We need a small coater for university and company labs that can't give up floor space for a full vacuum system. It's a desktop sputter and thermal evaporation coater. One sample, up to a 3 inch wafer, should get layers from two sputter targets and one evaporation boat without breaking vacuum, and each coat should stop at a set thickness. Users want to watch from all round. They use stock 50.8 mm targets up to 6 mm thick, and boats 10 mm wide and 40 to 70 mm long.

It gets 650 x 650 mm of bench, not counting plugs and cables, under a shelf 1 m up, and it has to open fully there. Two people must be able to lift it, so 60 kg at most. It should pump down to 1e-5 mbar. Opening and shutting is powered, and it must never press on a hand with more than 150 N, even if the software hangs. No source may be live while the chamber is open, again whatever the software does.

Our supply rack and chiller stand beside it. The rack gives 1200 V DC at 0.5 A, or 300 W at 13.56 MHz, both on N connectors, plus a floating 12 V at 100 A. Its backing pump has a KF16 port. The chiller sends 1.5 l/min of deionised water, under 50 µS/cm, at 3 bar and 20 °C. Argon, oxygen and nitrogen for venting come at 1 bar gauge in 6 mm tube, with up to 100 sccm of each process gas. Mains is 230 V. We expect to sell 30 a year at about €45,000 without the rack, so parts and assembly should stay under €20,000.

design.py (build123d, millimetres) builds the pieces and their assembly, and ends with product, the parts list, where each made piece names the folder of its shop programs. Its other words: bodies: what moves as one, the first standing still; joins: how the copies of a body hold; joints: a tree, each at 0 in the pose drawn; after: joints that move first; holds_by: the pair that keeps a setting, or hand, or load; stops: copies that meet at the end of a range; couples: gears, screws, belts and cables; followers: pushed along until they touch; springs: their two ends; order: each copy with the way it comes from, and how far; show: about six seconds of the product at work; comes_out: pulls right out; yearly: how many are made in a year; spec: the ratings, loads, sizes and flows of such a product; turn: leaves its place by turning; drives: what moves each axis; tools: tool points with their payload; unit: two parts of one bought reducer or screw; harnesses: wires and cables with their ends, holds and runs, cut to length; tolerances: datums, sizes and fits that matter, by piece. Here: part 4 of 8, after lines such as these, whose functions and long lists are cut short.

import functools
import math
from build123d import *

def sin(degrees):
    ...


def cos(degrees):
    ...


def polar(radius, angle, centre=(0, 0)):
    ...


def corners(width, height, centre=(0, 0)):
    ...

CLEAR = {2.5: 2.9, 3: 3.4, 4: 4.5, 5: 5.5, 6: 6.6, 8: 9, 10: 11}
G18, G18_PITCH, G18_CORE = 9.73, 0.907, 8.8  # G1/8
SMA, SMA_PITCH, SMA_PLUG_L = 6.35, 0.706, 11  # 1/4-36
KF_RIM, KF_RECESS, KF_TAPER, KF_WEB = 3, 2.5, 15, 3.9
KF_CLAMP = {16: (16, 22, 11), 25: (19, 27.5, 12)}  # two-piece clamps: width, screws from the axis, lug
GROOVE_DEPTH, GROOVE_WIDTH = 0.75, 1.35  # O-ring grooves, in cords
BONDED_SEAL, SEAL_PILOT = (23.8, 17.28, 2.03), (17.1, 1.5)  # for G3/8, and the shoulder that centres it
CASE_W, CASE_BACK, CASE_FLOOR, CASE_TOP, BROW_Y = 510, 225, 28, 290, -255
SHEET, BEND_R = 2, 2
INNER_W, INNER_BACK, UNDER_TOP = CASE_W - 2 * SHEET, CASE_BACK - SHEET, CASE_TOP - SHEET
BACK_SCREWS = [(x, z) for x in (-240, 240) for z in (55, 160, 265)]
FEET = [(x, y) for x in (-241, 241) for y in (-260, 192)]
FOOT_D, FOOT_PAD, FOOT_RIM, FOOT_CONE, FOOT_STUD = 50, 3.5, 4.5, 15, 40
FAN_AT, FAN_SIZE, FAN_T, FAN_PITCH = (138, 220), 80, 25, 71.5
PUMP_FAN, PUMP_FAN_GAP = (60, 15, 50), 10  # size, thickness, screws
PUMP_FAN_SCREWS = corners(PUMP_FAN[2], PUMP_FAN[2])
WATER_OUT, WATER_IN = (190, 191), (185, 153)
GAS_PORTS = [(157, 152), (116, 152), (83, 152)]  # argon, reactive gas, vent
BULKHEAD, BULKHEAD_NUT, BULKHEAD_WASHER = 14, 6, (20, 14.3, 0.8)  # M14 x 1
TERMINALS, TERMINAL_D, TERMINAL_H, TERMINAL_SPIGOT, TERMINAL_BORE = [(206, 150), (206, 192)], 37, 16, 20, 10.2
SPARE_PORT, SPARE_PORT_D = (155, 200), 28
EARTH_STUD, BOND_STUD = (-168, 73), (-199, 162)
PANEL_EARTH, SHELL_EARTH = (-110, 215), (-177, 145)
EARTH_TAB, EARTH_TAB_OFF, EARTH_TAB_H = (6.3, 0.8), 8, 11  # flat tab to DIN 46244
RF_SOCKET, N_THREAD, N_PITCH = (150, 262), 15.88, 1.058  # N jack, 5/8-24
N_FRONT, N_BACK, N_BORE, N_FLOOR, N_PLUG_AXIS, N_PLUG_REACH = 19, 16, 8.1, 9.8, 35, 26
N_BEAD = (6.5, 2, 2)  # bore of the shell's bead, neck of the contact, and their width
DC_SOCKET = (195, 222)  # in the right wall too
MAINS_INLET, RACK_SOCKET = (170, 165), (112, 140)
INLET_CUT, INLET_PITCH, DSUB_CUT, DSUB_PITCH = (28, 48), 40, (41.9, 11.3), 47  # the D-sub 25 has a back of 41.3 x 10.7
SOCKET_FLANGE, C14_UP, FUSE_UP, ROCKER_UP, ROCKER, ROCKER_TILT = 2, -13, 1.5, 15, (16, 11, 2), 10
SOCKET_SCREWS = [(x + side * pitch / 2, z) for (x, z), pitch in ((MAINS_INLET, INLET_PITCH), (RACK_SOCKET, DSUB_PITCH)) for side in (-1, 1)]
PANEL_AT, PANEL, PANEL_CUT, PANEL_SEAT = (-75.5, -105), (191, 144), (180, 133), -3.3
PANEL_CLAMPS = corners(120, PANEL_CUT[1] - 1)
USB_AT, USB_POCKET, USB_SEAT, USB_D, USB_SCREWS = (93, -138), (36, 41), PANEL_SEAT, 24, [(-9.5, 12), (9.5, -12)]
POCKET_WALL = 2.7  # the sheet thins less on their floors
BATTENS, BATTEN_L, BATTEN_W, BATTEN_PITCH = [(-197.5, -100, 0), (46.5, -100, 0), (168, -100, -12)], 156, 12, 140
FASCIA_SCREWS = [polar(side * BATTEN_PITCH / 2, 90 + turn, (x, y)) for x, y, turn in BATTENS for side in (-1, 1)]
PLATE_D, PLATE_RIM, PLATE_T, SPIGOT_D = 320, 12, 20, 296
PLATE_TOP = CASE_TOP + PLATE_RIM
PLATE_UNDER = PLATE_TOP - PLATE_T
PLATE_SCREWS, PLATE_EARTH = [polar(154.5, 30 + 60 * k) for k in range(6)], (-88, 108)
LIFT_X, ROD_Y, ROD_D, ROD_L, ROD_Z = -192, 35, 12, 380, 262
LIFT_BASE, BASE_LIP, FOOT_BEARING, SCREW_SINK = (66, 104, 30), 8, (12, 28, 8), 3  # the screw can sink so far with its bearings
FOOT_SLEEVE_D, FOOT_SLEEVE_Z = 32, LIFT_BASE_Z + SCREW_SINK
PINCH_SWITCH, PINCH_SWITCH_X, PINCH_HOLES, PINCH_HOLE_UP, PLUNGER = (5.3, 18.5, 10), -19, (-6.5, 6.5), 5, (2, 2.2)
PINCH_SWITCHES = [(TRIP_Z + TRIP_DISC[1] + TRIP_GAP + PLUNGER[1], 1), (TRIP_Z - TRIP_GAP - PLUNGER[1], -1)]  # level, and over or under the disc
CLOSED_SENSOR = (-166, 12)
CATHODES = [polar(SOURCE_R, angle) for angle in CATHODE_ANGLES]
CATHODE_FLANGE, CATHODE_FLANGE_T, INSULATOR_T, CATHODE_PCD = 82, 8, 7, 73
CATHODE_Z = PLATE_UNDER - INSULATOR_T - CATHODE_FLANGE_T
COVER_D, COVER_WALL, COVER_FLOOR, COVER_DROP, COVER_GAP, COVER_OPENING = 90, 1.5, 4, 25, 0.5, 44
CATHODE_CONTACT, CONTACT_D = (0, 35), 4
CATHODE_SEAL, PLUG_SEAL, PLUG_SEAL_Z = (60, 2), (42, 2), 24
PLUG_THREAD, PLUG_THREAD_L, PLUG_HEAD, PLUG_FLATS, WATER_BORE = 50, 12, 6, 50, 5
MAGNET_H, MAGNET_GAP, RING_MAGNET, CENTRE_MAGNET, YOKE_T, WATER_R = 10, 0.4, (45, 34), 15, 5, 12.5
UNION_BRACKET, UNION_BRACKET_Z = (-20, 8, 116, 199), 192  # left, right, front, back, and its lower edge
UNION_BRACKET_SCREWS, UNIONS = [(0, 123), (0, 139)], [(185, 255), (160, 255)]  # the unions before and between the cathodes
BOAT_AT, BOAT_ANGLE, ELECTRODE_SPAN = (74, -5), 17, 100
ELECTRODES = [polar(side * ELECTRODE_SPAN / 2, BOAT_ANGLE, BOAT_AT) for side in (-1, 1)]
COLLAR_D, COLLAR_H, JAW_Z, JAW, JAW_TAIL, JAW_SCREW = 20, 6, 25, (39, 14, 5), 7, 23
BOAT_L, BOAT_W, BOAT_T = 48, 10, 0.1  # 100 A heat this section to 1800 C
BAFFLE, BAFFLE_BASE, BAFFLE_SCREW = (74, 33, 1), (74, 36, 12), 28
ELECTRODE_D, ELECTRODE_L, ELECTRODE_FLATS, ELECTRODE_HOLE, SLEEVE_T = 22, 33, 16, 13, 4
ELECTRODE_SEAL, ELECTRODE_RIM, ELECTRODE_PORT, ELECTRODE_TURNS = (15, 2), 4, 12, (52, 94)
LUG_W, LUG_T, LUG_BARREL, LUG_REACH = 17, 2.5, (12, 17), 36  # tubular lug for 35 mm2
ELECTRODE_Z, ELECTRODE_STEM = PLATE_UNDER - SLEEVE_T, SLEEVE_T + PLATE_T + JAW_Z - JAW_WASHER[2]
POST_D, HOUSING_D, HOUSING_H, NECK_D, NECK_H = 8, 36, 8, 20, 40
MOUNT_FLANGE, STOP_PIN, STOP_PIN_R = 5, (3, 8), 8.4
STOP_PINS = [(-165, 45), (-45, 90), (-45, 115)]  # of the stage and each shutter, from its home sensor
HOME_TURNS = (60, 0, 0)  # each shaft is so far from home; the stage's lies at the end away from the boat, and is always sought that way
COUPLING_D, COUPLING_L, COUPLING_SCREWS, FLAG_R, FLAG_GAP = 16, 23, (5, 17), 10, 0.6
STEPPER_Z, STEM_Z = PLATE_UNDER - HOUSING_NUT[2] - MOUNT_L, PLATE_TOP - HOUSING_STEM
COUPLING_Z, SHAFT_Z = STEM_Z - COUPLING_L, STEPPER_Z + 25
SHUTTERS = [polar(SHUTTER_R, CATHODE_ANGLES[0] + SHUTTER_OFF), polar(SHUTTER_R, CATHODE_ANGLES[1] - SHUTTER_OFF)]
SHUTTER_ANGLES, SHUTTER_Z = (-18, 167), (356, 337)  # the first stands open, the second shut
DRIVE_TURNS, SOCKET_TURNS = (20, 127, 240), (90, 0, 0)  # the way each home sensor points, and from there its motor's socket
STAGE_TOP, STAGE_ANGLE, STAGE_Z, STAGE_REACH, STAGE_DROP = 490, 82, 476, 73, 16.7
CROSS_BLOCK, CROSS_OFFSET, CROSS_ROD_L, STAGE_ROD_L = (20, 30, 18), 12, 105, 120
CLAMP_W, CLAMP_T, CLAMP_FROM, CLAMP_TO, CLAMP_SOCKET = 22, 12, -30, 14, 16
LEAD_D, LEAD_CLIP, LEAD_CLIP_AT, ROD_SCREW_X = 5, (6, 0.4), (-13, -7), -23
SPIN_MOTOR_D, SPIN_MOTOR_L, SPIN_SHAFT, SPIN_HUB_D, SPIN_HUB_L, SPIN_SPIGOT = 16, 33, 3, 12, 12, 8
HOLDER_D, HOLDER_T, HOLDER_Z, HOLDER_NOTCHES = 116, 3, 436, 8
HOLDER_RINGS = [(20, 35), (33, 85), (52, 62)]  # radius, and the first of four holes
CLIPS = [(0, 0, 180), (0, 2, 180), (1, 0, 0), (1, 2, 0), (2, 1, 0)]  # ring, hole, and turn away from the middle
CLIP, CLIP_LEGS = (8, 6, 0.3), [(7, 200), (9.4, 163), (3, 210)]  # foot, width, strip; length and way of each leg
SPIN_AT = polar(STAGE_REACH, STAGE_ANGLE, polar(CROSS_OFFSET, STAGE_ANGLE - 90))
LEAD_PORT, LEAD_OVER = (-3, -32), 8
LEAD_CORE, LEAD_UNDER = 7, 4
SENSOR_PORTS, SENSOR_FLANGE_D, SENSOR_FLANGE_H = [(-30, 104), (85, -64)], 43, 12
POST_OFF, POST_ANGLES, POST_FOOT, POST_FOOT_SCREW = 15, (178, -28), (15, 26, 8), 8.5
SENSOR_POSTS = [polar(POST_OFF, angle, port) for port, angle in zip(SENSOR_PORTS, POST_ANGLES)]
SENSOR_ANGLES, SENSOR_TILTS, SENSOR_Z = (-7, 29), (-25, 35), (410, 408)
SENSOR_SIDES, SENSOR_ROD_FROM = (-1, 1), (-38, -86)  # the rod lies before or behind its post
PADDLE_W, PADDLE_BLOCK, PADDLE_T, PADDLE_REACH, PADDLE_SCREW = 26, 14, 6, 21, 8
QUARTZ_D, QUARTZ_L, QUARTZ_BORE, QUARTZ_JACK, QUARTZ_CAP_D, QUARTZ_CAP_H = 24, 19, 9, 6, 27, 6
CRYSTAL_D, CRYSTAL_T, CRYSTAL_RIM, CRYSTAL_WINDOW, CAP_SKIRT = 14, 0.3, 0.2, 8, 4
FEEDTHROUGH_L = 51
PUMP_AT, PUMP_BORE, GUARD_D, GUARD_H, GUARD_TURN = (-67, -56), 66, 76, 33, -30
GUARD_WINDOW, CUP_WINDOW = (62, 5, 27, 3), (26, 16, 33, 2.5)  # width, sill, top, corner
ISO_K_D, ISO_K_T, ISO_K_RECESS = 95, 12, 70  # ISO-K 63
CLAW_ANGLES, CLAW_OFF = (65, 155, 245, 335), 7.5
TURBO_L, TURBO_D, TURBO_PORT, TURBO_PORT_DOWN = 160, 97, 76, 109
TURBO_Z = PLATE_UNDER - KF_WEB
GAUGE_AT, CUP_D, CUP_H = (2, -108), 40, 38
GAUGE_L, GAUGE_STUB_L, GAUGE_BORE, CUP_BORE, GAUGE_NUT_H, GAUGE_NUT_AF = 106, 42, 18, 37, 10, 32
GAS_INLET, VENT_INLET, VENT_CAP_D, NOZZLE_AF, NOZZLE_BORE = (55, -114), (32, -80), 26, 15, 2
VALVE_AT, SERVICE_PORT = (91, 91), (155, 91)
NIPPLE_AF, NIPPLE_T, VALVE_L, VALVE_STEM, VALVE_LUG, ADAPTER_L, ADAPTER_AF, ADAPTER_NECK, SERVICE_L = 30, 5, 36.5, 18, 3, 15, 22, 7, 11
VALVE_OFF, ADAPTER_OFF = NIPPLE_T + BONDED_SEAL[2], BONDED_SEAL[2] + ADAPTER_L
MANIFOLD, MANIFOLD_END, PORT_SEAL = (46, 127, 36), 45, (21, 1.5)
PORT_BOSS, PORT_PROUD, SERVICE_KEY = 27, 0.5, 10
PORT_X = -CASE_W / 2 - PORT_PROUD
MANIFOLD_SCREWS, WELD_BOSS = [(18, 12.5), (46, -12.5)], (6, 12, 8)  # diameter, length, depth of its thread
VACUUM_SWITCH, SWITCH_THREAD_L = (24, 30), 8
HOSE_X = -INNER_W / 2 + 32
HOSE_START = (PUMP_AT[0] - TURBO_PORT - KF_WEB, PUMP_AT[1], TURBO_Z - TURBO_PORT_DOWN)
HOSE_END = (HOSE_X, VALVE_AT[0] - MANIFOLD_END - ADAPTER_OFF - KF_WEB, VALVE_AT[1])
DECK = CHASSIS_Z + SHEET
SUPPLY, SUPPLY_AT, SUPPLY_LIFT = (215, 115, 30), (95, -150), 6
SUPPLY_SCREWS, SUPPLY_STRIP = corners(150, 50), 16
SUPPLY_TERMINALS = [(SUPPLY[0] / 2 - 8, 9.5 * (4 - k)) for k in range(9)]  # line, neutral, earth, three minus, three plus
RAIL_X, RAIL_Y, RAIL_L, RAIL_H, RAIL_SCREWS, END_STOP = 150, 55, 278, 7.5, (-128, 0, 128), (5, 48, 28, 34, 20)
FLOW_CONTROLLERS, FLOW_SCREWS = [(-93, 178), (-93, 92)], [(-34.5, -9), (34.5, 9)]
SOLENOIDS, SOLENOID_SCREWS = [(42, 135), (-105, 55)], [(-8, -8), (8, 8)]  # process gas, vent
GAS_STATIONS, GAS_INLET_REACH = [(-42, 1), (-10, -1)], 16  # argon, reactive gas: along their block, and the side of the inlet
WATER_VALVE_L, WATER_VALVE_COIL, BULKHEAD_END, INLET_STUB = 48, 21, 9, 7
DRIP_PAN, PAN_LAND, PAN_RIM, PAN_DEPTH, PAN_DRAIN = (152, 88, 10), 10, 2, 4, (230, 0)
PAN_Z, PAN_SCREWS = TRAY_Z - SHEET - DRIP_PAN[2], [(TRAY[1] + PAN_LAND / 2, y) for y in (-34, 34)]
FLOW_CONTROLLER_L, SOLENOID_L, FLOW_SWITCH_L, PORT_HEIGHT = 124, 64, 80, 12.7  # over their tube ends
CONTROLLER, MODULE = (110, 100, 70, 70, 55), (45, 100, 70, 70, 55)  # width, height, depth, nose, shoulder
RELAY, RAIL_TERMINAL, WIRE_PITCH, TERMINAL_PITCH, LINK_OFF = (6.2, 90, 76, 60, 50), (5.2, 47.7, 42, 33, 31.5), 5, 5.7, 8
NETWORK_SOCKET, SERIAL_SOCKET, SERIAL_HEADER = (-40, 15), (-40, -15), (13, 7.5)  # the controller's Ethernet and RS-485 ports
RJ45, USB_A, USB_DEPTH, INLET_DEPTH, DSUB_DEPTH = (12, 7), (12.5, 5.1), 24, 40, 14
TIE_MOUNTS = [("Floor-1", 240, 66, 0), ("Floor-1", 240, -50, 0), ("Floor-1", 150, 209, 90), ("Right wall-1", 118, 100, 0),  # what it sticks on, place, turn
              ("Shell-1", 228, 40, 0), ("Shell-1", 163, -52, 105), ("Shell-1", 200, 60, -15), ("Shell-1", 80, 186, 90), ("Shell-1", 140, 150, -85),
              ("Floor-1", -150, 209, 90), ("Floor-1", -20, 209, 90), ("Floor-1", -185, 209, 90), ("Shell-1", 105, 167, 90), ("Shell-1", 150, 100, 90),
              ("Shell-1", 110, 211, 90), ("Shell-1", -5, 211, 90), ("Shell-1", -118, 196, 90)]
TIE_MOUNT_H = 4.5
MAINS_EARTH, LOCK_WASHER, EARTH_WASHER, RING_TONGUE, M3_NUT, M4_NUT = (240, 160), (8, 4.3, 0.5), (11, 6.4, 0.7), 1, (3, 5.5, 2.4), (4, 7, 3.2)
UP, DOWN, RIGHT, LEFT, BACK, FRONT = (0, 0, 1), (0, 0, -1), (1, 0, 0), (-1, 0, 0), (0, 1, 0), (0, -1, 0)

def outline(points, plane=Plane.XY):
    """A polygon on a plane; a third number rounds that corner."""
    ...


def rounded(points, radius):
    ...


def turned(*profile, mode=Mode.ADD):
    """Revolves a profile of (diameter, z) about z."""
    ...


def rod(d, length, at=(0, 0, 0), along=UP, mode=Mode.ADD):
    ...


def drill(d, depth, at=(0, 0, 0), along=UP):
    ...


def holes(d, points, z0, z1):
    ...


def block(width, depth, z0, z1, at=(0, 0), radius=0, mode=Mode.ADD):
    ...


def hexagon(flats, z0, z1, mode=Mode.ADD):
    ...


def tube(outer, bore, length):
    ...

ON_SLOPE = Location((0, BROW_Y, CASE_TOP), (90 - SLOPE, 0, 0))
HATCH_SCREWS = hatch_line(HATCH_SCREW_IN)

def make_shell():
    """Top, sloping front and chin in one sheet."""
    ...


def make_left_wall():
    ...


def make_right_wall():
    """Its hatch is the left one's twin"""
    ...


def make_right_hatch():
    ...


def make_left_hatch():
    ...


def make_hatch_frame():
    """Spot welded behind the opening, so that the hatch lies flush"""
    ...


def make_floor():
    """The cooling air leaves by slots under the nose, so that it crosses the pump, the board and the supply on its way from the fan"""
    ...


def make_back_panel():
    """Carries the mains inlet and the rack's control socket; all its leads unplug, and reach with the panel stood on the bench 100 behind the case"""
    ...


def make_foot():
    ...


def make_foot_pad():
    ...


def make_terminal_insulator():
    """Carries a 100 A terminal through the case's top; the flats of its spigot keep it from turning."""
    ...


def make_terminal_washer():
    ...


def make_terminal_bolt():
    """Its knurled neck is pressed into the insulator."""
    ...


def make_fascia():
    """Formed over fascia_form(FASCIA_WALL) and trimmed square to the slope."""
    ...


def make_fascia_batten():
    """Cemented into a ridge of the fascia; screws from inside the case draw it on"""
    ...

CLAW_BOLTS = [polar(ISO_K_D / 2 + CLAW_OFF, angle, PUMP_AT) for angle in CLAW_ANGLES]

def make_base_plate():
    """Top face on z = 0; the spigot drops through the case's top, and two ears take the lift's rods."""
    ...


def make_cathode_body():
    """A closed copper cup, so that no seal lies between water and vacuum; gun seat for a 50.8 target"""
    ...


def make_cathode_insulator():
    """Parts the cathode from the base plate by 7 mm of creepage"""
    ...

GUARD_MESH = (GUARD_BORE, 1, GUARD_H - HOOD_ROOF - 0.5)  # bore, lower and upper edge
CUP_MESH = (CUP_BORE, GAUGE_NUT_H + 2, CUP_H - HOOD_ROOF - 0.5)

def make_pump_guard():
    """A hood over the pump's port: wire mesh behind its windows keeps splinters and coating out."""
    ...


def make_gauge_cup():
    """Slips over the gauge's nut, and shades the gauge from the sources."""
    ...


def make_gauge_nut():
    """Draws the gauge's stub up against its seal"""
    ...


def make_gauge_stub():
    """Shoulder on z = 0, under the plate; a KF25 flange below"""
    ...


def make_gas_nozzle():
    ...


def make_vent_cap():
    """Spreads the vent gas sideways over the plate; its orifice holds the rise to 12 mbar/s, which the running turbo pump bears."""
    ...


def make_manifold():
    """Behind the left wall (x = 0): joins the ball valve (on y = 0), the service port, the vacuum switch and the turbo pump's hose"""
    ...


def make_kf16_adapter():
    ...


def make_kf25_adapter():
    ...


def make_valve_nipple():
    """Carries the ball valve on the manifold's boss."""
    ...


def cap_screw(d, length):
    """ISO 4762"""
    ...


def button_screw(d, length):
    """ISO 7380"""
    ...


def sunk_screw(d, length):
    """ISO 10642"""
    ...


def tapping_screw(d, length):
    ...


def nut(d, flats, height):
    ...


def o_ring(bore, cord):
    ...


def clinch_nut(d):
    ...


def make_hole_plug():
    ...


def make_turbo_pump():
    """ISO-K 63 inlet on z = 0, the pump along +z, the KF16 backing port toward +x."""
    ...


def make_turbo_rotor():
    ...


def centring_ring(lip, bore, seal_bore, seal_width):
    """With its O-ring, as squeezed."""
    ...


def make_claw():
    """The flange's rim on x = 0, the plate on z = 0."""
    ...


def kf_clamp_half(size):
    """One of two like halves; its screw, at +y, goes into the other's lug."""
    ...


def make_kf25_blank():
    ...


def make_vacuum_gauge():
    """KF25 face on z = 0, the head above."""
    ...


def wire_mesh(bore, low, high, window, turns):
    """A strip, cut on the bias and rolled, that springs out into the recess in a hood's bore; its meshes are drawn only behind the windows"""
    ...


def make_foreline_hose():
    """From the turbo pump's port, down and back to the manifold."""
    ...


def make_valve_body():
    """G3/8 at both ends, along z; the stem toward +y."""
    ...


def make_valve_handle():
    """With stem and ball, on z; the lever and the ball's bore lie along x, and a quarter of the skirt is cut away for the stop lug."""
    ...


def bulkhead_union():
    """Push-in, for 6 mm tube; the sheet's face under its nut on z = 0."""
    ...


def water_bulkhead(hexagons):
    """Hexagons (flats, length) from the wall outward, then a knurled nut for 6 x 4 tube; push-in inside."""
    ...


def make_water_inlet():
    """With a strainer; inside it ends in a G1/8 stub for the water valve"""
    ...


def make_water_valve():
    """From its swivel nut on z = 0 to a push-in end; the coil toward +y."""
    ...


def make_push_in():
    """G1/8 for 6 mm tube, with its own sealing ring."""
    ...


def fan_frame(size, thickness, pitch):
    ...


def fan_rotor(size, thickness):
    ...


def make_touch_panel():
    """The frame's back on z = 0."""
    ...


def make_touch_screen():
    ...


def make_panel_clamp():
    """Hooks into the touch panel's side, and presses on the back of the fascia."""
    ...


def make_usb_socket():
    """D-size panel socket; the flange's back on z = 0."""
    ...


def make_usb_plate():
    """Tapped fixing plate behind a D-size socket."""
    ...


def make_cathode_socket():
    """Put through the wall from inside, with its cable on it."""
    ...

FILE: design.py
def make_jack_contact():
    """Captive by its neck; its lamellae spring in the cathode's flange."""
    flange, neck, half = COVER_FLOOR + COVER_DROP, N_BEAD[1], N_BEAD[2] / 2
    with BuildPart() as contact:
        turned((0, 15), (3, 15), (3, half), (neck, half), (neck, -half), (3, -half), (3, -N_BACK), (6, -N_BACK), (6, 1 - flange),
               (CONTACT_D, 1 - flange), (CONTACT_D, 0.5 - flange - CATHODE_FLANGE_T, 1), (0, 0.5 - flange - CATHODE_FLANGE_T))
    return contact.part


def make_n_plug():
    """Angled, in the place of its jack; the cable leaves toward +x."""
    with BuildPart() as plug:
        turned((0, N_FRONT), (N_THREAD, N_FRONT), (N_THREAD, 10), (20, 10, 1), (20, 25, 1), (13, 25), (13, N_PLUG_AXIS), (0, N_PLUG_AXIS))
        block(15, 15, N_PLUG_AXIS - 7.5, N_PLUG_AXIS + 7.5, radius=1)
        rod(7, N_PLUG_REACH, (0, 0, N_PLUG_AXIS), RIGHT)
    return plug.part


def make_lead_clip():
    """P-clip with its screw on z; the lead runs along x."""
    (width, strip), reach = LEAD_CLIP, -LEAD_CLIP_AT[1]
    with BuildPart() as clip:
        rod(LEAD_D + 2 * strip, width, (-width / 2, reach, LEAD_D / 2 + strip), RIGHT)
        block(width, reach + width / 2, 0, 2 * strip, (0, (reach - width / 2) / 2))
        drill(LEAD_D, width, (-width / 2, reach, LEAD_D / 2 + strip), RIGHT)
        drill(CLEAR[3], 2 * strip)
    return clip.part


def panel_socket(cut, pitch, depth):
    """A socket's body, and its flange for two M3 screws; the panel's outer face on z = 0."""
    block(pitch + 8, cut[1] + 3, 0, SOCKET_FLANGE, radius=3)
    block(cut[0] - 0.6, cut[1] - 0.6, -depth, 0, radius=1)
    holes(CLEAR[3], [(-pitch / 2, 0), (pitch / 2, 0)], 0, SOCKET_FLANGE)


def make_mains_inlet():
    """An IEC 60320 C14 inlet, with a fuse drawer and the well of the switch's rocker above it."""
    (length, width, under), floor = ROCKER, SOCKET_FLANGE - 16.5
    mouth = [(-12.3, -8.3), (12.3, -8.3), (12.3, 3.3), (7.3, 8.3), (-7.3, 8.3), (-12.3, 3.3)]
    with BuildPart() as inlet:
        panel_socket(INLET_CUT, INLET_PITCH, INLET_DEPTH)
        extrude(Pos(0, C14_UP, floor) * outline(mouth), SOCKET_FLANGE - floor, mode=Mode.SUBTRACT)
        for x, y in ((-7, -2), (7, -2), (0, 2)):
            block(2, 4, floor, floor + 15, (x, C14_UP + y))
        block(24, 8, SOCKET_FLANGE - 1.5, SOCKET_FLANGE, (0, FUSE_UP), mode=Mode.SUBTRACT)
        block(23, 7, 0, SOCKET_FLANGE, (0, FUSE_UP))
        well = SOCKET_FLANGE / 2 - length / 2 * sin(ROCKER_TILT) - under * cos(ROCKER_TILT)
        block(length + 1, width + 0.3, well, SOCKET_FLANGE, (0, ROCKER_UP), mode=Mode.SUBTRACT)
        drill(1.3, width + 2.2, (0, ROCKER_UP - width / 2 - 1.1, SOCKET_FLANGE / 2), BACK)
    return inlet.part


def make_mains_rocker():
    """It tips about y."""
    length, width, under = ROCKER
    with BuildPart() as rocker:
        extrude(outline([(-length / 2, -under), (length / 2, -under), (length / 2 - 0.5, 4, 0.5), (0, 2.5), (0.5 - length / 2, 4, 0.5)], Plane.XZ), width / 2, both=True)
        rod(1.2, width + 2, (0, -width / 2 - 1, 0), BACK)
    return rocker.part


def make_rack_socket():
    """A D-sub 25 bulkhead adapter, female outside; the harness plugs into its back, which keeps the jack posts' nuts from turning."""
    with BuildPart() as socket:
        panel_socket(DSUB_CUT, DSUB_PITCH, DSUB_DEPTH)
        extrude(outline(rounded([(-18.2, -4), (18.2, -4), (19.6, 4), (-19.6, 4)], 2.5)), SOCKET_FLANGE + 6)
        holes(1.1, [(2.77 * (k / 2 - 6), -1.42 if k % 2 else 1.42) for k in range(25)], SOCKET_FLANGE, SOCKET_FLANGE + 6)
    return socket.part


def make_jack_post():
    """Holds the D-sub socket, and takes its plug's 4-40 screw"""
    with BuildPart() as post:
        hexagon(5, 0, 5)
        rod(3, 8, along=DOWN)
        drill(2.85, 4, (0, 0, 5), DOWN)
    return post.part


def make_sma_jack():
    """Screws into a sensor's body; its pin reaches the contact spring."""
    with BuildPart() as jack:
        turned((0, -15), (1.2, -15), (1.2, -6), (SMA, -6), (SMA, 0), (8, 0), (8, 1.5), (SMA, 1.5), (SMA, 7), (0, 7))
    return jack.part


def make_sma_feedthrough():
    with BuildPart() as jack:
        hexagon(9, 0, 2)
        turned((0, -FEEDTHROUGH_L), (SMA, -FEEDTHROUGH_L), (SMA, 7 - FEEDTHROUGH_L), (5.4, 7 - FEEDTHROUGH_L), (5.4, -9), (SMA, -9), (SMA, 7), (0, 7))
    return jack.part


def make_sma_plug():
    with BuildPart() as plug:
        hexagon(8, 0, 7.5)
        turned((0, 7.5), (6, 7.5), (4, 9), (4, SMA_PLUG_L), (0, SMA_PLUG_L))
        drill(SMA, 4)
    return plug.part


def make_feedthrough_core():
    with BuildPart() as core:
        rod(LEAD_CORE, LEAD_UNDER + PLATE_T + LEAD_OVER, (0, 0, LEAD_OVER), DOWN)
        rod(LEAD_CORE + 2, 3, (0, 0, 1))  # the collar that the body is closed over
    return core.part


def make_lead_feedthrough():
    """A G1/8 body with its own sealing ring."""
    with BuildPart() as body:
        hexagon(14, 0, 5)
        rod(G18, 15, (0, 0, -8))
        add(make_feedthrough_core(), mode=Mode.SUBTRACT)
    return body.part


def cable_lug(stud):
    """Its palm lies on z = 0 round the stud, and its barrel, crimped solid with the strands, along x."""
    d, length = LUG_BARREL
    with BuildPart() as lug:
        rod(LUG_W, LUG_T)
        block(LUG_W / 2 + 2, LUG_W, 0, LUG_T, (LUG_W / 4 + 1, 0))
        with BuildSketch(Plane.YZ.offset(LUG_W / 2 + 2)), Locations((0, LUG_T / 2)):
            Ellipse(LUG_W / 2 - 0.5, LUG_T / 2 - 0.1)
        with BuildSketch(Plane.YZ.offset(LUG_REACH - length)), Locations((0, d / 2)):
            Circle(d / 2 - 0.1)
        loft()
        rod(d, length, (LUG_REACH, 0, d / 2), LEFT)
        drill(stud + 0.5, LUG_T)
    return lug.part


def make_crystal():
    """Plano-convex; its flat face (z = 0) takes the coat"""
    with BuildPart() as crystal:
        with BuildSketch(Plane.XZ):
            with BuildLine():
                Polyline((0, CRYSTAL_T), (0, 0), (CRYSTAL_D / 2, 0), (CRYSTAL_D / 2, CRYSTAL_RIM))
                TangentArc((0, CRYSTAL_T), (CRYSTAL_D / 2, CRYSTAL_RIM), tangent=(1, 0))
            make_face()
        revolve()
    return crystal.part


def make_boat():
    """A foil strip with a dimple for the charge."""
    with BuildPart() as boat:
        block(BOAT_L, BOAT_W, 0, BOAT_T)
        block(20, BOAT_W - 2, -2, 0, radius=3)
        block(20 - 2 * BOAT_T, BOAT_W - 2 - 2 * BOAT_T, BOAT_T - 2, BOAT_T, radius=3 - BOAT_T, mode=Mode.SUBTRACT)
    return boat.part


def make_power_supply():
    length, width, height = SUPPLY
    with BuildPart() as supply:
        block(length, width, 0, height)
        for place in SUPPLY_TERMINALS:  # a barrier strip
            block(17, 8.3, SUPPLY_STRIP, height, place, mode=Mode.SUBTRACT)
            rod(4, 1, (*place, SUPPLY_STRIP))
            rod(7, 2.5, (*place, SUPPLY_STRIP + 1))
        with Locations((-8, 0, height)), GridLocations(12, 1, 14, 1):
            Box(4, 80, 2, mode=Mode.SUBTRACT)
        holes(4, SUPPLY_SCREWS, 0, 5)
    return supply.part


def make_din_rail():
    """EN 60715, 35 x 7.5, along x."""
    half = [(12.5, 1), (12.5, RAIL_H), (17.5, RAIL_H), (17.5, RAIL_H - 1), (13.5, RAIL_H - 1), (13.5, 0)]
    with BuildPart() as rail:
        extrude(outline(half + [(-y, z) for y, z in half[::-1]], Plane.YZ), RAIL_L / 2, both=True)
        holes(CLEAR[4], [(x, 0) for x in RAIL_SCREWS], 0, 1)
    return rail.part


def rail_housing(width, height, depth, nose, shoulder):
    """Clipped over the rail, whose face lies on z = 0."""
    half = [(17.6, 0), (17.6, -1.1), (17, -1.1), (17.6, -5), (height / 2, -5), (height / 2, shoulder), (nose / 2, shoulder), (nose / 2, depth)]
    with BuildPart() as housing:
        extrude(outline(half + [(-y, z) for y, z in half[::-1]], Plane.YZ), width / 2, both=True)
    return housing.part


def rail_unit(width, height, depth, nose, shoulder, rows=1):
    """Its terminals sit on the two shoulders."""
    with BuildPart() as unit:
        add(rail_housing(width, height, depth, nose, shoulder))
        with Locations(*[(0, side * (height + nose) / 4, shoulder) for side in (-1, 1)]):
            with GridLocations(WIRE_PITCH, WIRE_PITCH, max(int(width / WIRE_PITCH) - 2, 1), rows):
                Box(3, 3, 8, mode=Mode.SUBTRACT)
    return unit.part


def make_controller():
    with BuildPart() as controller:
        add(rail_unit(*CONTROLLER))
        block(*RJ45, CONTROLLER[2] - 13, CONTROLLER[2], NETWORK_SOCKET, mode=Mode.SUBTRACT)
        block(*SERIAL_HEADER, CONTROLLER[2] - 7, CONTROLLER[2], SERIAL_SOCKET, mode=Mode.SUBTRACT)
    return controller.part


def rail_terminal(fused):
    width, _, depth, nose, _ = RAIL_TERMINAL
    with BuildPart() as terminal:
        add(rail_unit(*RAIL_TERMINAL))
        holes(3, [(0, LINK_OFF)], depth - 12, depth)
        if fused:
            block(width, nose / 2, depth, depth + 18, (0, 2 - nose / 4))
    return terminal.part


def make_terminal_link():
    with BuildPart() as link:
        block(4 * TERMINAL_PITCH - 1, 4, 0, 4)
        with GridLocations(TERMINAL_PITCH, 1, 4, 1):
            rod(3, 11, along=DOWN)
    return link.part


def make_tie_mount():
    with BuildPart() as mount:
        block(19, 19, 0, 1.5, radius=2)
        block(8, 9, 1.5, TIE_MOUNT_H)
        block(8, 4.2, 1.5, 3.2, mode=Mode.SUBTRACT)
    return mount.part


def make_earth_stud():
    with BuildPart() as part:
        turned((0, 0), (9, 0), (9, 1), (4, 1), (4, 13), (0, 13))
    return part.part


def make_earth_tab():
    """Its eye lies on z = 0 round the stud, and its blade stands up beside it."""
    width, thickness = EARTH_TAB
    inner, outer = EARTH_TAB_OFF - thickness / 2, EARTH_TAB_OFF + thickness / 2
    with BuildPart() as tab:
        section = [(0, 0), (outer, 0, 2 * thickness), (outer, EARTH_TAB_H), (inner, EARTH_TAB_H), (inner, thickness, thickness), (0, thickness)]
        extrude(outline(section, Plane.XZ), width / 2, both=True)
        rod(LOCK_WASHER[0], thickness)
        drill(LOCK_WASHER[1], thickness)
    return tab.part


def make_weld_boss():
    d, length, depth = WELD_BOSS
    with BuildPart() as boss:
        rod(d, length)
        drill(4, depth, (0, 0, length), DOWN)
    return boss.part


def tube_ports(length, height):
    """Two 6 mm tube sockets along x, with the way between them."""
    rod(12, length, (-length / 2, 0, height), RIGHT)
    drill(4, length, (-length / 2, 0, height), RIGHT)
    for side in (-1, 1):
        drill(6, 12, (side * length / 2, 0, height), (-side, 0, 0))


def make_flow_controller():
    with BuildPart() as controller:
        block(80, 33, 0, 25.4)
        block(76, 32, 25.4, 122, radius=2)
        block(12, 31, 122, 128, radius=2)  # D-sub 9
        tube_ports(FLOW_CONTROLLER_L, PORT_HEIGHT)
        holes(4, FLOW_SCREWS, 0, 5)
    return controller.part


def make_solenoid_valve():
    with BuildPart() as valve:
        block(28, 26, 0, 22)
        block(30, 22, 22, 54, radius=3)
        rod(10, 59)
        tube_ports(SOLENOID_L, PORT_HEIGHT)
        holes(4, SOLENOID_SCREWS, 0, 5)
    return valve.part


def make_gas_valves():
    """A valve for each gas, on one block: an inlet under each coil, and a common outlet toward +x."""
    first, outlet = GAS_STATIONS[0][0], (SOLENOID_L / 2, 0, PORT_HEIGHT)
    with BuildPart() as valves:
        block(32 - first, 26, 0, 22, (first / 2, 0))
        ports = [(outlet, LEFT, outlet[0] - first)]
        for x, side in GAS_STATIONS:
            block(30, 22, 22, 54, (x, 0), 3)
            rod(10, 59, (x, 0, 0))
            ports.append(((x, side * GAS_INLET_REACH, PORT_HEIGHT), (0, -side, 0), GAS_INLET_REACH + 3))
        for mouth, inward, _ in ports:
            rod(12, GAS_INLET_REACH, mouth, inward)
        for mouth, inward, depth in ports:
            drill(4, depth, mouth, inward)
            drill(6, 12, mouth, inward)
        holes(4, SOLENOID_SCREWS, 0, 5)
    return valves.part


def make_flow_switch():
    with BuildPart() as switch:
        block(44, 26, 0, 26, radius=3)
        rod(16, 42)
        tube_ports(FLOW_SWITCH_L, PORT_HEIGHT)
        holes(4, SOLENOID_SCREWS, 0, 5)
    return switch.part


def make_vacuum_switch():
    """A diaphragm and a snap contact on a G1/8 stem, with its own sealing ring."""
    d, length = VACUUM_SWITCH
    with BuildPart() as switch:
        hexagon(19, 0, 8)
        turned((3, -6), (G18, -6), (G18, 8), (d, 8, 1), (d, length, 2), (0, length), (0, 0), (3, 0))
    return switch.part


# ---------------------------------------------------------------- places
FLIP = Rot(180, 0, 0)


def at(x, y, z, turn=0):
    return Location((x, y, z), (0, 0, turn))


def lifted(z):
    return Pos(0, 0, z)


def toward(point, z_dir, x_dir=None):
    return Location(Plane(origin=point, x_dir=x_dir, z_dir=z_dir))


def on_left(y, z):
    return toward((-CASE_W / 2, y, z), LEFT, FRONT)


def on_right(y, z):
    return toward((CASE_W / 2, y, z), RIGHT, BACK)


def on_back(x, z):
    return toward((x, CASE_BACK, z), BACK, LEFT)


def in_groove(seal, z, way):
    return lifted(z + way * GROOVE_DEPTH * seal[1] / 2)


def against(radius, length, side, centre=(0, 0, 0)):
    """A screw whose tip bears on a shaft."""
    return toward(Vector(centre) + Vector(side) * (radius + length), side)


ON_PANEL, ON_USB = ON_SLOPE * Pos(*PANEL_AT, PANEL_SEAT), ON_SLOPE * Pos(*USB_AT, USB_SEAT)
ON_FAN, ON_MANIFOLD = on_left(*FAN_AT) * lifted(-SHEET) * FLIP, Pos(-INNER_W / 2, *VALVE_AT)
ON_VALVE, ON_SERVICE = (on_left(*p) * lifted(PORT_PROUD) for p in (VALVE_AT, SERVICE_PORT))
ON_WELD_BOSSES = [ON_MANIFOLD * toward((0, *p), RIGHT) for p in MANIFOLD_SCREWS]
ON_WATER_VALVE = toward((BULKHEAD_END - CASE_W / 2, *WATER_IN), RIGHT, DOWN)
VALVE_PIVOT = (PORT_X - VALVE_OFF - VALVE_STEM, *VALVE_AT)
ON_N_SOCKETS = [on_right(*RF_SOCKET), on_right(*DC_SOCKET)]
ON_UNIONS = [toward((UNION_BRACKET[0], y, z), LEFT, FRONT) for y, z in UNIONS]
ON_BULKHEAD_WASHERS = [*[on_left(*p) * lifted(-SHEET) * FLIP for p in (WATER_OUT, WATER_IN)], *ON_UNIONS]
ON_ROCKER = on_back(*MAINS_INLET) * Pos(0, ROCKER_UP, SOCKET_FLANGE / 2) * Rot(0, -ROCKER_TILT, 0)
ON_ADAPTERS = [ON_VALVE * lifted(VALVE_OFF + VALVE_L), toward((HOSE_X, VALVE_AT[0] - MANIFOLD_END, VALVE_AT[1]), FRONT)]
ON_VACUUM_SWITCH = toward((HOSE_X, VALVE_AT[0] - MANIFOLD_END + MANIFOLD[1], VALVE_AT[1]), BACK, RIGHT)
ON_KF16 = [toward(HOSE_START, RIGHT, UP) * lifted(KF_WEB / 2), toward(HOSE_END, FRONT, UP) * lifted(-KF_WEB / 2)]
ON_KF25 = [ON_SERVICE * lifted(SERVICE_L + KF_WEB / 2), at(*GAUGE_AT, PLATE_UNDER - GAUGE_STUB_L - KF_WEB / 2, 53)]
ON_KF16_HALVES, ON_KF25_HALVES = ([p * Rot(0, 0, turn) for p in joints for turn in (0, 180)] for joints in (ON_KF16, ON_KF25))
ON_TURBO, ON_GAUGE = at(*PUMP_AT, TURBO_Z, 180) * FLIP, ON_KF25[1] * lifted(-KF_WEB / 2) * FLIP
ON_PUMP_FAN = ON_TURBO * lifted(TURBO_L + PUMP_FAN_GAP + PUMP_FAN[1]) * FLIP
ON_CATHODES = [at(*c, CATHODE_Z) for c in CATHODES]
ON_COVER_JACKS = [p * at(*CATHODE_CONTACT, -COVER_DROP - COVER_FLOOR, turn) * FLIP for p, turn in zip(ON_CATHODES, (95, 25))]
ON_ELECTRODES = [at(*e, ELECTRODE_Z, turn) for e, turn in zip(ELECTRODES, ELECTRODE_TURNS)]
ON_ELECTRODE_LUGS = [p * at(0, 0, -ELECTRODE_L, -90) * FLIP for p in ON_ELECTRODES]
ON_TERMINAL_LUGS = [at(*p, UNDER_TOP - 10, turn) * FLIP for p, turn in zip(TERMINALS, (-90, -62))]
ON_JAWS = [at(*e, PLATE_TOP + JAW_Z, BOAT_ANGLE + turn) for e, turn in zip(ELECTRODES, (0, 180))]
ON_BAFFLES = [at(*BOAT_AT, PLATE_TOP, BOAT_ANGLE + turn) * toward((0, -BAFFLE_BASE[1] / 2, 0), FRONT, RIGHT) for turn in (0, 180)]
ON_DRIVES = [at(*p, 0, turn) for p, turn in zip([(0, 0), *SHUTTERS], DRIVE_TURNS)]  # stage, shutter 1, shutter 2

ON_SHAFTS = [p * Rot(0, 0, -turn) for p, turn in zip(ON_DRIVES, HOME_TURNS)]
ON_STEPPERS = [p * at(0, 0, STEPPER_Z, turn) for p, turn in zip(ON_DRIVES, SOCKET_TURNS)]
ON_HOME_SENSORS = [p * toward((FLAG_R + FLAG_GAP, 0, COUPLING_Z + COUPLING_SCREWS[0]), RIGHT) for p in ON_DRIVES]
ON_FOOT_BEARINGS = [Pos(LIFT_X, 0, z) for z in (FOOT_SLEEVE_Z, UNDER_TOP - FOOT_BEARING[2])]
ON_CLOSED_SENSOR = Pos(*CLOSED_SENSOR, PLATE_TOP - 0.8) * FLIP
ON_PINCH_SWITCHES = [toward((LIFT_X + PINCH_SWITCH_X + PINCH_SWITCH[0] / 2, 0, z), (0, 0, side), (side, 0, 0)) for z, side in PINCH_SWITCHES]
ON_PINCH_SCREWS = [toward((LIFT_X + PINCH_SWITCH_X + PINCH_SWITCH[0], y, z + side * PINCH_HOLE_UP), RIGHT) for z, side in PINCH_SWITCHES for y in PINCH_HOLES]
ON_STOP_PINS = [p * Rot(0, 0, angle) * toward((STOP_PIN_R, 0, COUPLING_Z + COUPLING_SCREWS[0]), RIGHT) for p, pins in zip(ON_DRIVES, STOP_PINS) for angle in pins]
HOUSING_TOPS = [PLATE_TOP + height for height in (NECK_H, HOUSING_H, HOUSING_H)]
ON_SHAFT_BEARINGS = [p * lifted(z) for p, top in zip(ON_DRIVES, HOUSING_TOPS) for z in (STEM_Z, top - 5)]
ON_HUBS = [at(*p, z, turn) for p, z, turn in zip(SHUTTERS, SHUTTER_Z, SHUTTER_ANGLES)]
ON_STAGE, ON_CLAMP = at(0, 0, STAGE_Z, STAGE_ANGLE), at(*SPIN_AT, STAGE_Z, STAGE_ANGLE)
ON_HOLDER, ON_HOLDER_HUB = at(*SPIN_AT, HOLDER_Z, STAGE_ANGLE), at(*SPIN_AT, HOLDER_Z + HOLDER_T, 120)
ON_SPIN_MOTOR = ON_HOLDER_HUB * at(0, 0, SPIN_HUB_L + 0.5, 180) * FLIP
ON_CLIPS = [ON_HOLDER * Rot(0, 0, HOLDER_RINGS[ring][1] + 90 * k) * at(HOLDER_RINGS[ring][0], 0, -CLIP[2], turn) for ring, k, turn in CLIPS]
ON_LEAD_CLIP = ON_CLAMP * Pos(*LEAD_CLIP_AT, CLAMP_T / 2)
ON_SENSOR_FLANGES = [at(*p, PLATE_TOP, turn) for p, turn in zip(SENSOR_PORTS, POST_ANGLES)]
ON_POST_FEET = [p * Pos(POST_OFF, 0, SENSOR_FLANGE_H) for p in ON_SENSOR_FLANGES]
ON_ARMS = [(ON_STAGE, -1), *[(at(*p, z, turn), side) for p, z, turn, side in zip(SENSOR_POSTS, SENSOR_Z, SENSOR_ANGLES, SENSOR_SIDES)]]
ON_PADDLES = [p * Pos(-side * (CROSS_BLOCK[0] + PADDLE_W + 1) / 2, side * CROSS_OFFSET, 0) * Rot(tilt, 0, 0) for (p, side), tilt in zip(ON_ARMS[1:], SENSOR_TILTS)]
ON_HEADS = [p * Pos(0, PADDLE_REACH, PADDLE_BLOCK / 2 - PADDLE_T) for p in ON_PADDLES]
ON_JACKS = [p * toward((0, QUARTZ_D / 2, -QUARTZ_JACK), BACK, RIGHT) for p in ON_HEADS]
ON_SMA_PLUGS = [p * lifted(3) for p in ON_JACKS] + [p * lifted(SENSOR_FLANGE_H + 3) for p in ON_SENSOR_FLANGES]
ON_WATER_FITTINGS = [p * at(side * WATER_R, 0, -PLUG_HEAD, 30) * FLIP for p in ON_CATHODES for side in (-1, 1)]
ON_ELBOWS = [p * toward((side * ELECTRODE_FLATS / 2, 0, -ELECTRODE_PORT), (side, 0, 0), DOWN) for p in ON_ELECTRODES for side in (-1, 1)]
ON_GAS_FITTINGS = [Pos(*p, PLATE_UNDER) * FLIP for p in (GAS_INLET, VENT_INLET)]
ON_DRAIN = Pos(*PAN_DRAIN, PAN_Z) * FLIP
ON_GAS_VALVES, ON_VENT_VALVE = (Pos(*p, DECK) for p in SOLENOIDS)
ON_RAIL = at(RAIL_X, RAIL_Y, DECK + RAIL_H, 90)
ON_CONTROLLER, ON_MODULES = ON_RAIL * Pos(-75, 0), [ON_RAIL * Pos(3 + (MODULE[0] + 0.5) * k, 0) for k in range(2)]
ON_RELAYS = [ON_RAIL * Pos(75 + (RELAY[0] + 0.5) * k, 0) for k in range(2)]
ON_TERMINALS = [ON_RAIL * Pos(89 + TERMINAL_PITCH * k, 0) for k in range(8)]  # the fuse, three for plus, four for minus
ON_END_STOPS = [ON_CONTROLLER * Pos(-(CONTROLLER[0] + END_STOP[0] + 0.5) / 2, 0), ON_TERMINALS[-1] * Pos((RAIL_TERMINAL[0] + END_STOP[0] + 0.5) / 2, 0)]
ON_TIE_MOUNTS = [{"Floor-1": Pos(u, v, CASE_FLOOR + SHEET), "Right wall-1": on_right(u, v) * lifted(-SHEET) * FLIP, "Shell-1": Pos(u, v, UNDER_TOP) * FLIP}[wall] * Rot(0, 0, -turn)
                 for wall, u, v, turn in TIE_MOUNTS]
EARTH_RINGS = [(*MAINS_EARTH, CASE_FLOOR + SHEET + 1 + (RING_TONGUE + LOCK_WASHER[2] + M4_NUT[2]) * k) for k in range(2)]
BOND_RINGS = [(*SHELL_EARTH, UNDER_TOP - 1 - (RING_TONGUE + LOCK_WASHER[2] + M4_NUT[2]) * k) for k in range(2)]
ON_EARTH_TAB = on_back(*PANEL_EARTH) * FLIP * lifted(SHEET + 1)
ON_EARTH_RINGS = [*[Pos(*p) for p in EARTH_RINGS], *[Pos(*p) * FLIP for p in BOND_RINGS]]
ON_LOCK_WASHERS = [Pos(*BOND_STUD, UNDER_TOP) * FLIP, *[p * lifted(RING_TONGUE) for p in ON_EARTH_RINGS], ON_EARTH_TAB * lifted(EARTH_TAB[1])]

if __name__ == "__main__":
    def each(piece, places):
        return [place * piece for place in places]

    assembly = Compound(children=[
        # case
        Location() * make_shell(),  # Shell-1
        Pos(-CASE_W / 2, 0, 0) * make_left_wall(),  # Left wall-1
        Pos(CASE_W / 2, 0, 0) * make_right_wall(),  # Right wall-1
        lifted(CASE_FLOOR) * make_floor(),  # Floor-1
        *each(make_hatch_frame(), [toward((x, 0, 0), RIGHT, BACK) for x in (-INNER_W / 2, INNER_W / 2 - SHEET)]),  # Hatch frame
        on_left(0, 0) * make_left_hatch(),  # Left hatch-1
        on_right(0, 0) * make_right_hatch(),  # Right hatch-1
        *each(clinch_nut(3), [wall(*p) * lifted(-2 * SHEET) * FLIP for wall in (on_left, on_right) for p in HATCH_SCREWS]),  # Hatch nut
        *each(sunk_screw(3, 6), [wall(*p) for wall in (on_left, on_right) for p in HATCH_SCREWS]),  # Hatch screw
        toward((0, CASE_BACK, 0), FRONT, RIGHT) * make_back_panel(),  # Back panel-1
        *each(clinch_nut(4), [on_back(*p) * lifted(-2 * SHEET) * FLIP for p in BACK_SCREWS]),  # Clinch nut
        *each(button_screw(4, 8), [on_back(*p) for p in BACK_SCREWS]),  # Back screw
        *each(nut(8, 14, 6.5), [Pos(*p, CASE_FLOOR + SHEET) for p in FEET]),  # Weld nut
        *each(make_foot(), [Pos(*p, FOOT_PAD) for p in FEET]),  # Foot
        *each(make_foot_pad(), [Pos(*p, 0) for p in FEET]),  # Foot pad
        *each(nut(8, 13, 4), [Pos(*p, CASE_FLOOR - 4) for p in FEET]),  # Foot nut
        Pos(*SPARE_PORT, CASE_TOP) * make_hole_plug(),  # Hole plug-1
        Pos(*EARTH_STUD, CASE_TOP) * cap_screw(6, 16),  # Earth screw-1
        Pos(*EARTH_STUD, UNDER_TOP) * FLIP * tube(*EARTH_WASHER),  # Earth washer-1
        Pos(*EARTH_STUD, UNDER_TOP - EARTH_WASHER[2]) * FLIP * nut(6, 10, 5.2),  # Earth nut-1
        Pos(*BOND_STUD, CASE_TOP) * cap_screw(4, 16),  # Bonding screw-1
        *each(nut(*M4_NUT), [p * lifted(LOCK_WASHER[2]) for p in ON_LOCK_WASHERS]),  # Bonding nut
        *each(tube(*LOCK_WASHER), ON_LOCK_WASHERS),  # Lock washer
        *each(make_earth_stud(), [Pos(*MAINS_EARTH, CASE_FLOOR + SHEET), ON_EARTH_TAB * lifted(-1), Pos(*SHELL_EARTH, UNDER_TOP) * FLIP]),  # Earth stud
        ON_EARTH_TAB * make_earth_tab(),  # Earth tab-1
        *each(make_tie_mount(), ON_TIE_MOUNTS),  # Tie mount
        *each(make_terminal_insulator(), [Pos(*p, CASE_TOP) for p in TERMINALS]),  # Terminal insulator
        *each(make_terminal_washer(), [Pos(*p, UNDER_TOP) * FLIP for p in TERMINALS]),  # Terminal washer
        *each(make_terminal_bolt(), [Pos(*p, CASE_TOP + TERMINAL_H) for p in TERMINALS]),  # Terminal bolt
        *each(nut(10, 16, 5), [p * lifted(-5) for p in ON_TERMINAL_LUGS]),  # Terminal nut
        *each(cable_lug(10), ON_TERMINAL_LUGS),  # Terminal lug
        *each(tube(20, 10.5, 2), [p * lifted(LUG_T) for p in ON_TERMINAL_LUGS]),  # Lug washer
        *each(nut(10, 16, 8.4), [p * lifted(LUG_T + 2) for p in ON_TERMINAL_LUGS]),  # Lug nut
        *each(make_cathode_socket(), ON_N_SOCKETS),  # Cathode socket
        *each(nut(N_THREAD, 19, 3), ON_N_SOCKETS),  # Socket nut
        on_back(*MAINS_INLET) * make_mains_inlet(),  # Mains inlet-1
        ON_ROCKER * make_mains_rocker(),  # Mains rocker-1
        on_back(*RACK_SOCKET) * make_rack_socket(),  # Rack socket-1
        *each(button_screw(3, 8), [on_back(*p) * lifted(SOCKET_FLANGE) for p in SOCKET_SCREWS[:2]]),  # Socket screw
        *each(make_jack_post(), [on_back(*p) * at(0, 0, SOCKET_FLANGE, 30) for p in SOCKET_SCREWS[2:]]),  # Jack post
        *each(nut(*M3_NUT), [on_back(*p) * at(0, 0, -SHEET, 30) * FLIP for p in SOCKET_SCREWS]),  # Panel nut
        # fascia
        ON_SLOPE * make_fascia(),  # Fascia-1
        *each(make_fascia_batten(), [ON_SLOPE * at(x, y, 0, turn) for x, y, turn in BATTENS]),  # Fascia batten
        *each(tapping_screw(2.9, 9.5), [ON_SLOPE * Pos(*p, -SHEET) * FLIP for p in FASCIA_SCREWS]),  # Fascia screw
        ON_PANEL * make_touch_panel(),  # Touch panel-1
        ON_PANEL * make_touch_screen(),  # Touch screen-1
        *each(make_panel_clamp(), [ON_PANEL * at(x, y, -POCKET_WALL, 0 if y > 0 else 180) for x, y in PANEL_CLAMPS]),  # Panel clamp
        ON_USB * make_usb_socket(),  # USB socket-1
        *each(button_screw(2.5, 8), [ON_USB * Pos(*p, 2) for p in USB_SCREWS]),  # USB screw
        ON_USB * lifted(-POCKET_WALL - 3) * make_usb_plate(),  # Socket plate-1
        # left wall
        ON_FAN * fan_frame(FAN_SIZE, FAN_T, FAN_PITCH),  # Fan frame-1
        ON_FAN * fan_rotor(FAN_SIZE, FAN_T),  # Fan rotor-1
        *each(sunk_screw(3, 30), [on_left(*p) for p in corners(FAN_PITCH, FAN_PITCH, FAN_AT)]),  # Fan screw
        *each(nut(*M3_NUT), [ON_FAN * Pos(*p, FAN_T) for p in corners(FAN_PITCH, FAN_PITCH)]),  # Fan nut
        *each(bulkhead_union(), [on_left(*p) for p in GAS_PORTS]),  # Gas bulkhead
        on_left(*WATER_OUT) * Rot(0, 0, 30) * water_bulkhead([(16, 5)]),  # Water outlet-1
        on_left(*WATER_IN) * Rot(0, 0, 30) * make_water_inlet(),  # Water inlet-1
        ON_WATER_VALVE * make_water_valve(),  # Water valve-1
        *each(tube(*BULKHEAD_WASHER), ON_BULKHEAD_WASHERS),  # Bulkhead washer
        *each(nut(BULKHEAD, 19, BULKHEAD_NUT), [on_left(*p) * Rot(0, 0, 30) for p in GAS_PORTS] + [p * at(0, 0, BULKHEAD_WASHER[2], 30) for p in ON_BULKHEAD_WASHERS]),  # Bulkhead nut
        # foreline
        ON_MANIFOLD * make_manifold(),  # Manifold-1
        *each(make_weld_boss(), ON_WELD_BOSSES),  # Weld boss
        *each(cap_screw(4, 40), [p * lifted(MANIFOLD[0]) for p in ON_WELD_BOSSES]),  # Manifold screw
        ON_VACUUM_SWITCH * make_vacuum_switch(),  # Vacuum switch-1
        ON_VALVE * Rot(0, 0, 30) * make_valve_nipple(),  # Valve nipple-1
        ON_VALVE * lifted(VALVE_OFF) * make_valve_body(),  # Valve body-1
        at(*VALVE_PIVOT, 90) * make_valve_handle(),  # Valve handle-1
        *each(make_kf16_adapter(), [p * lifted(BONDED_SEAL[2]) for p in ON_ADAPTERS]),  # KF16 adapter
        ON_SERVICE * make_kf25_adapter(),  # KF25 adapter-1
        *each(o_ring(*PORT_SEAL), [p * in_groove(PORT_SEAL, 0, 1) for p in (ON_VALVE, ON_SERVICE)]),  # Port seal
        *each(tube(*BONDED_SEAL), [*ON_ADAPTERS, ON_VALVE * lifted(NIPPLE_T)]),  # Bonded seal
        ON_KF25[0] * lifted(KF_WEB / 2) * make_kf25_blank(),  # KF25 blank-1
        *each(centring_ring(26, 24, 28, 5.6), ON_KF25),  # KF25 ring
        *each(kf_clamp_half(25), ON_KF25_HALVES),  # KF25 clamp
        *each(cap_screw(4, 20), [p * toward((KF_CLAMP[25][2] - 4, KF_CLAMP[25][1], 0), RIGHT) for p in ON_KF25_HALVES]),  # KF25 screw
        Location() * make_foreline_hose(),  # Foreline hose-1
        *each(centring_ring(17, 16, 18, 5.6), ON_KF16),  # KF16 ring
        *each(kf_clamp_half(16), ON_KF16_HALVES),  # KF16 clamp
        *each(cap_screw(4, 16), [p * toward((KF_CLAMP[16][2] - 4, KF_CLAMP[16][1], 0), RIGHT) for p in ON_KF16_HALVES]),  # KF16 screw
        # base plate, pump and gauge
        lifted(PLATE_TOP) * make_base_plate(),  # Base plate-1
        *each(cap_screw(4, 8), [Pos(*p, UNDER_TOP) * FLIP for p in PLATE_SCREWS]),  # Plate screw
        Pos(*PLATE_EARTH, PLATE_UNDER - RING_TONGUE) * FLIP * cap_screw(4, 8),  # Plate earth screw-1
        Pos(*PUMP_AT, PLATE_UNDER - KF_WEB / 2) * centring_ring(69.9, 67, 75.6, 6.3),  # Pump ring-1
        ON_TURBO * make_turbo_pump(),  # Turbo pump-1
        ON_TURBO * make_turbo_rotor(),  # Turbo rotor-1
        ON_PUMP_FAN * fan_frame(*PUMP_FAN),  # Pump fan frame-1
        ON_PUMP_FAN * fan_rotor(*PUMP_FAN[:2]),  # Pump fan rotor-1
        *each(tube(8, 4.3, PUMP_FAN_GAP), [ON_PUMP_FAN * Pos(*p, PUMP_FAN[1]) for p in PUMP_FAN_SCREWS]),  # Pump fan spacer
        *each(cap_screw(4, 30), [ON_PUMP_FAN * Pos(*p) * FLIP for p in PUMP_FAN_SCREWS]),  # Pump fan screw
        *each(make_claw(), [at(*polar(ISO_K_D / 2, angle, PUMP_AT), PLATE_UNDER, angle) * FLIP for angle in CLAW_ANGLES]),  # Claw
        *each(cap_screw(8, 35), [Pos(*p, TURBO_Z - ISO_K_T - 7) * FLIP for p in CLAW_BOLTS]),  # Claw screw
        at(*PUMP_AT, PLATE_TOP, GUARD_TURN) * make_pump_guard(),  # Pump guard-1
        at(*PUMP_AT, PLATE_TOP, GUARD_TURN) * wire_mesh(*GUARD_MESH, GUARD_WINDOW, (0, 180)),  # Guard mesh-1
        Pos(*GAUGE_AT, PLATE_TOP) * make_gauge_cup(),  # Gauge cup-1
        Pos(*GAUGE_AT, PLATE_TOP) * wire_mesh(*CUP_MESH, CUP_WINDOW, (0,)),  # Gauge mesh-1
        Pos(*GAUGE_AT, PLATE_TOP) * make_gauge_nut(),  # Gauge nut-1
        Pos(*GAUGE_AT, PLATE_UNDER) * make_gauge_stub(),  # Gauge stub-1
        ON_GAUGE * make_vacuum_gauge(),  # Vacuum gauge-1
        Pos(*GAS_INLET, PLATE_TOP) * make_gas_nozzle(),  # Gas nozzle-1
        at(*VENT_INLET, PLATE_TOP, 60) * make_vent_cap(),  # Vent cap-1
        *each(make_push_in(), ON_GAS_FITTINGS),  # Gas fitting
        Pos(*LEAD_PORT, PLATE_TOP) * make_lead_feedthrough(),  # Lead feedthrough-1
        Pos(*LEAD_PORT, PLATE_TOP) * make_feedthrough_core(),  # Feedthrough core-1
        # cathodes
        *each(make_cathode_body(), ON_CATHODES),  # Cathode body
        *each(make_cathode_insulator(), [p * lifted(CATHODE_FLANGE_T) for p in ON_CATHODES]),  # Cathode insulator
        *each(o_ring(*CATHODE_SEAL), [p * in_groove(CATHODE_SEAL, CATHODE_FLANGE_T + z, 1) for p in ON_CATHODES for z in (0, INSULATOR_T)]),  # Cathode seal
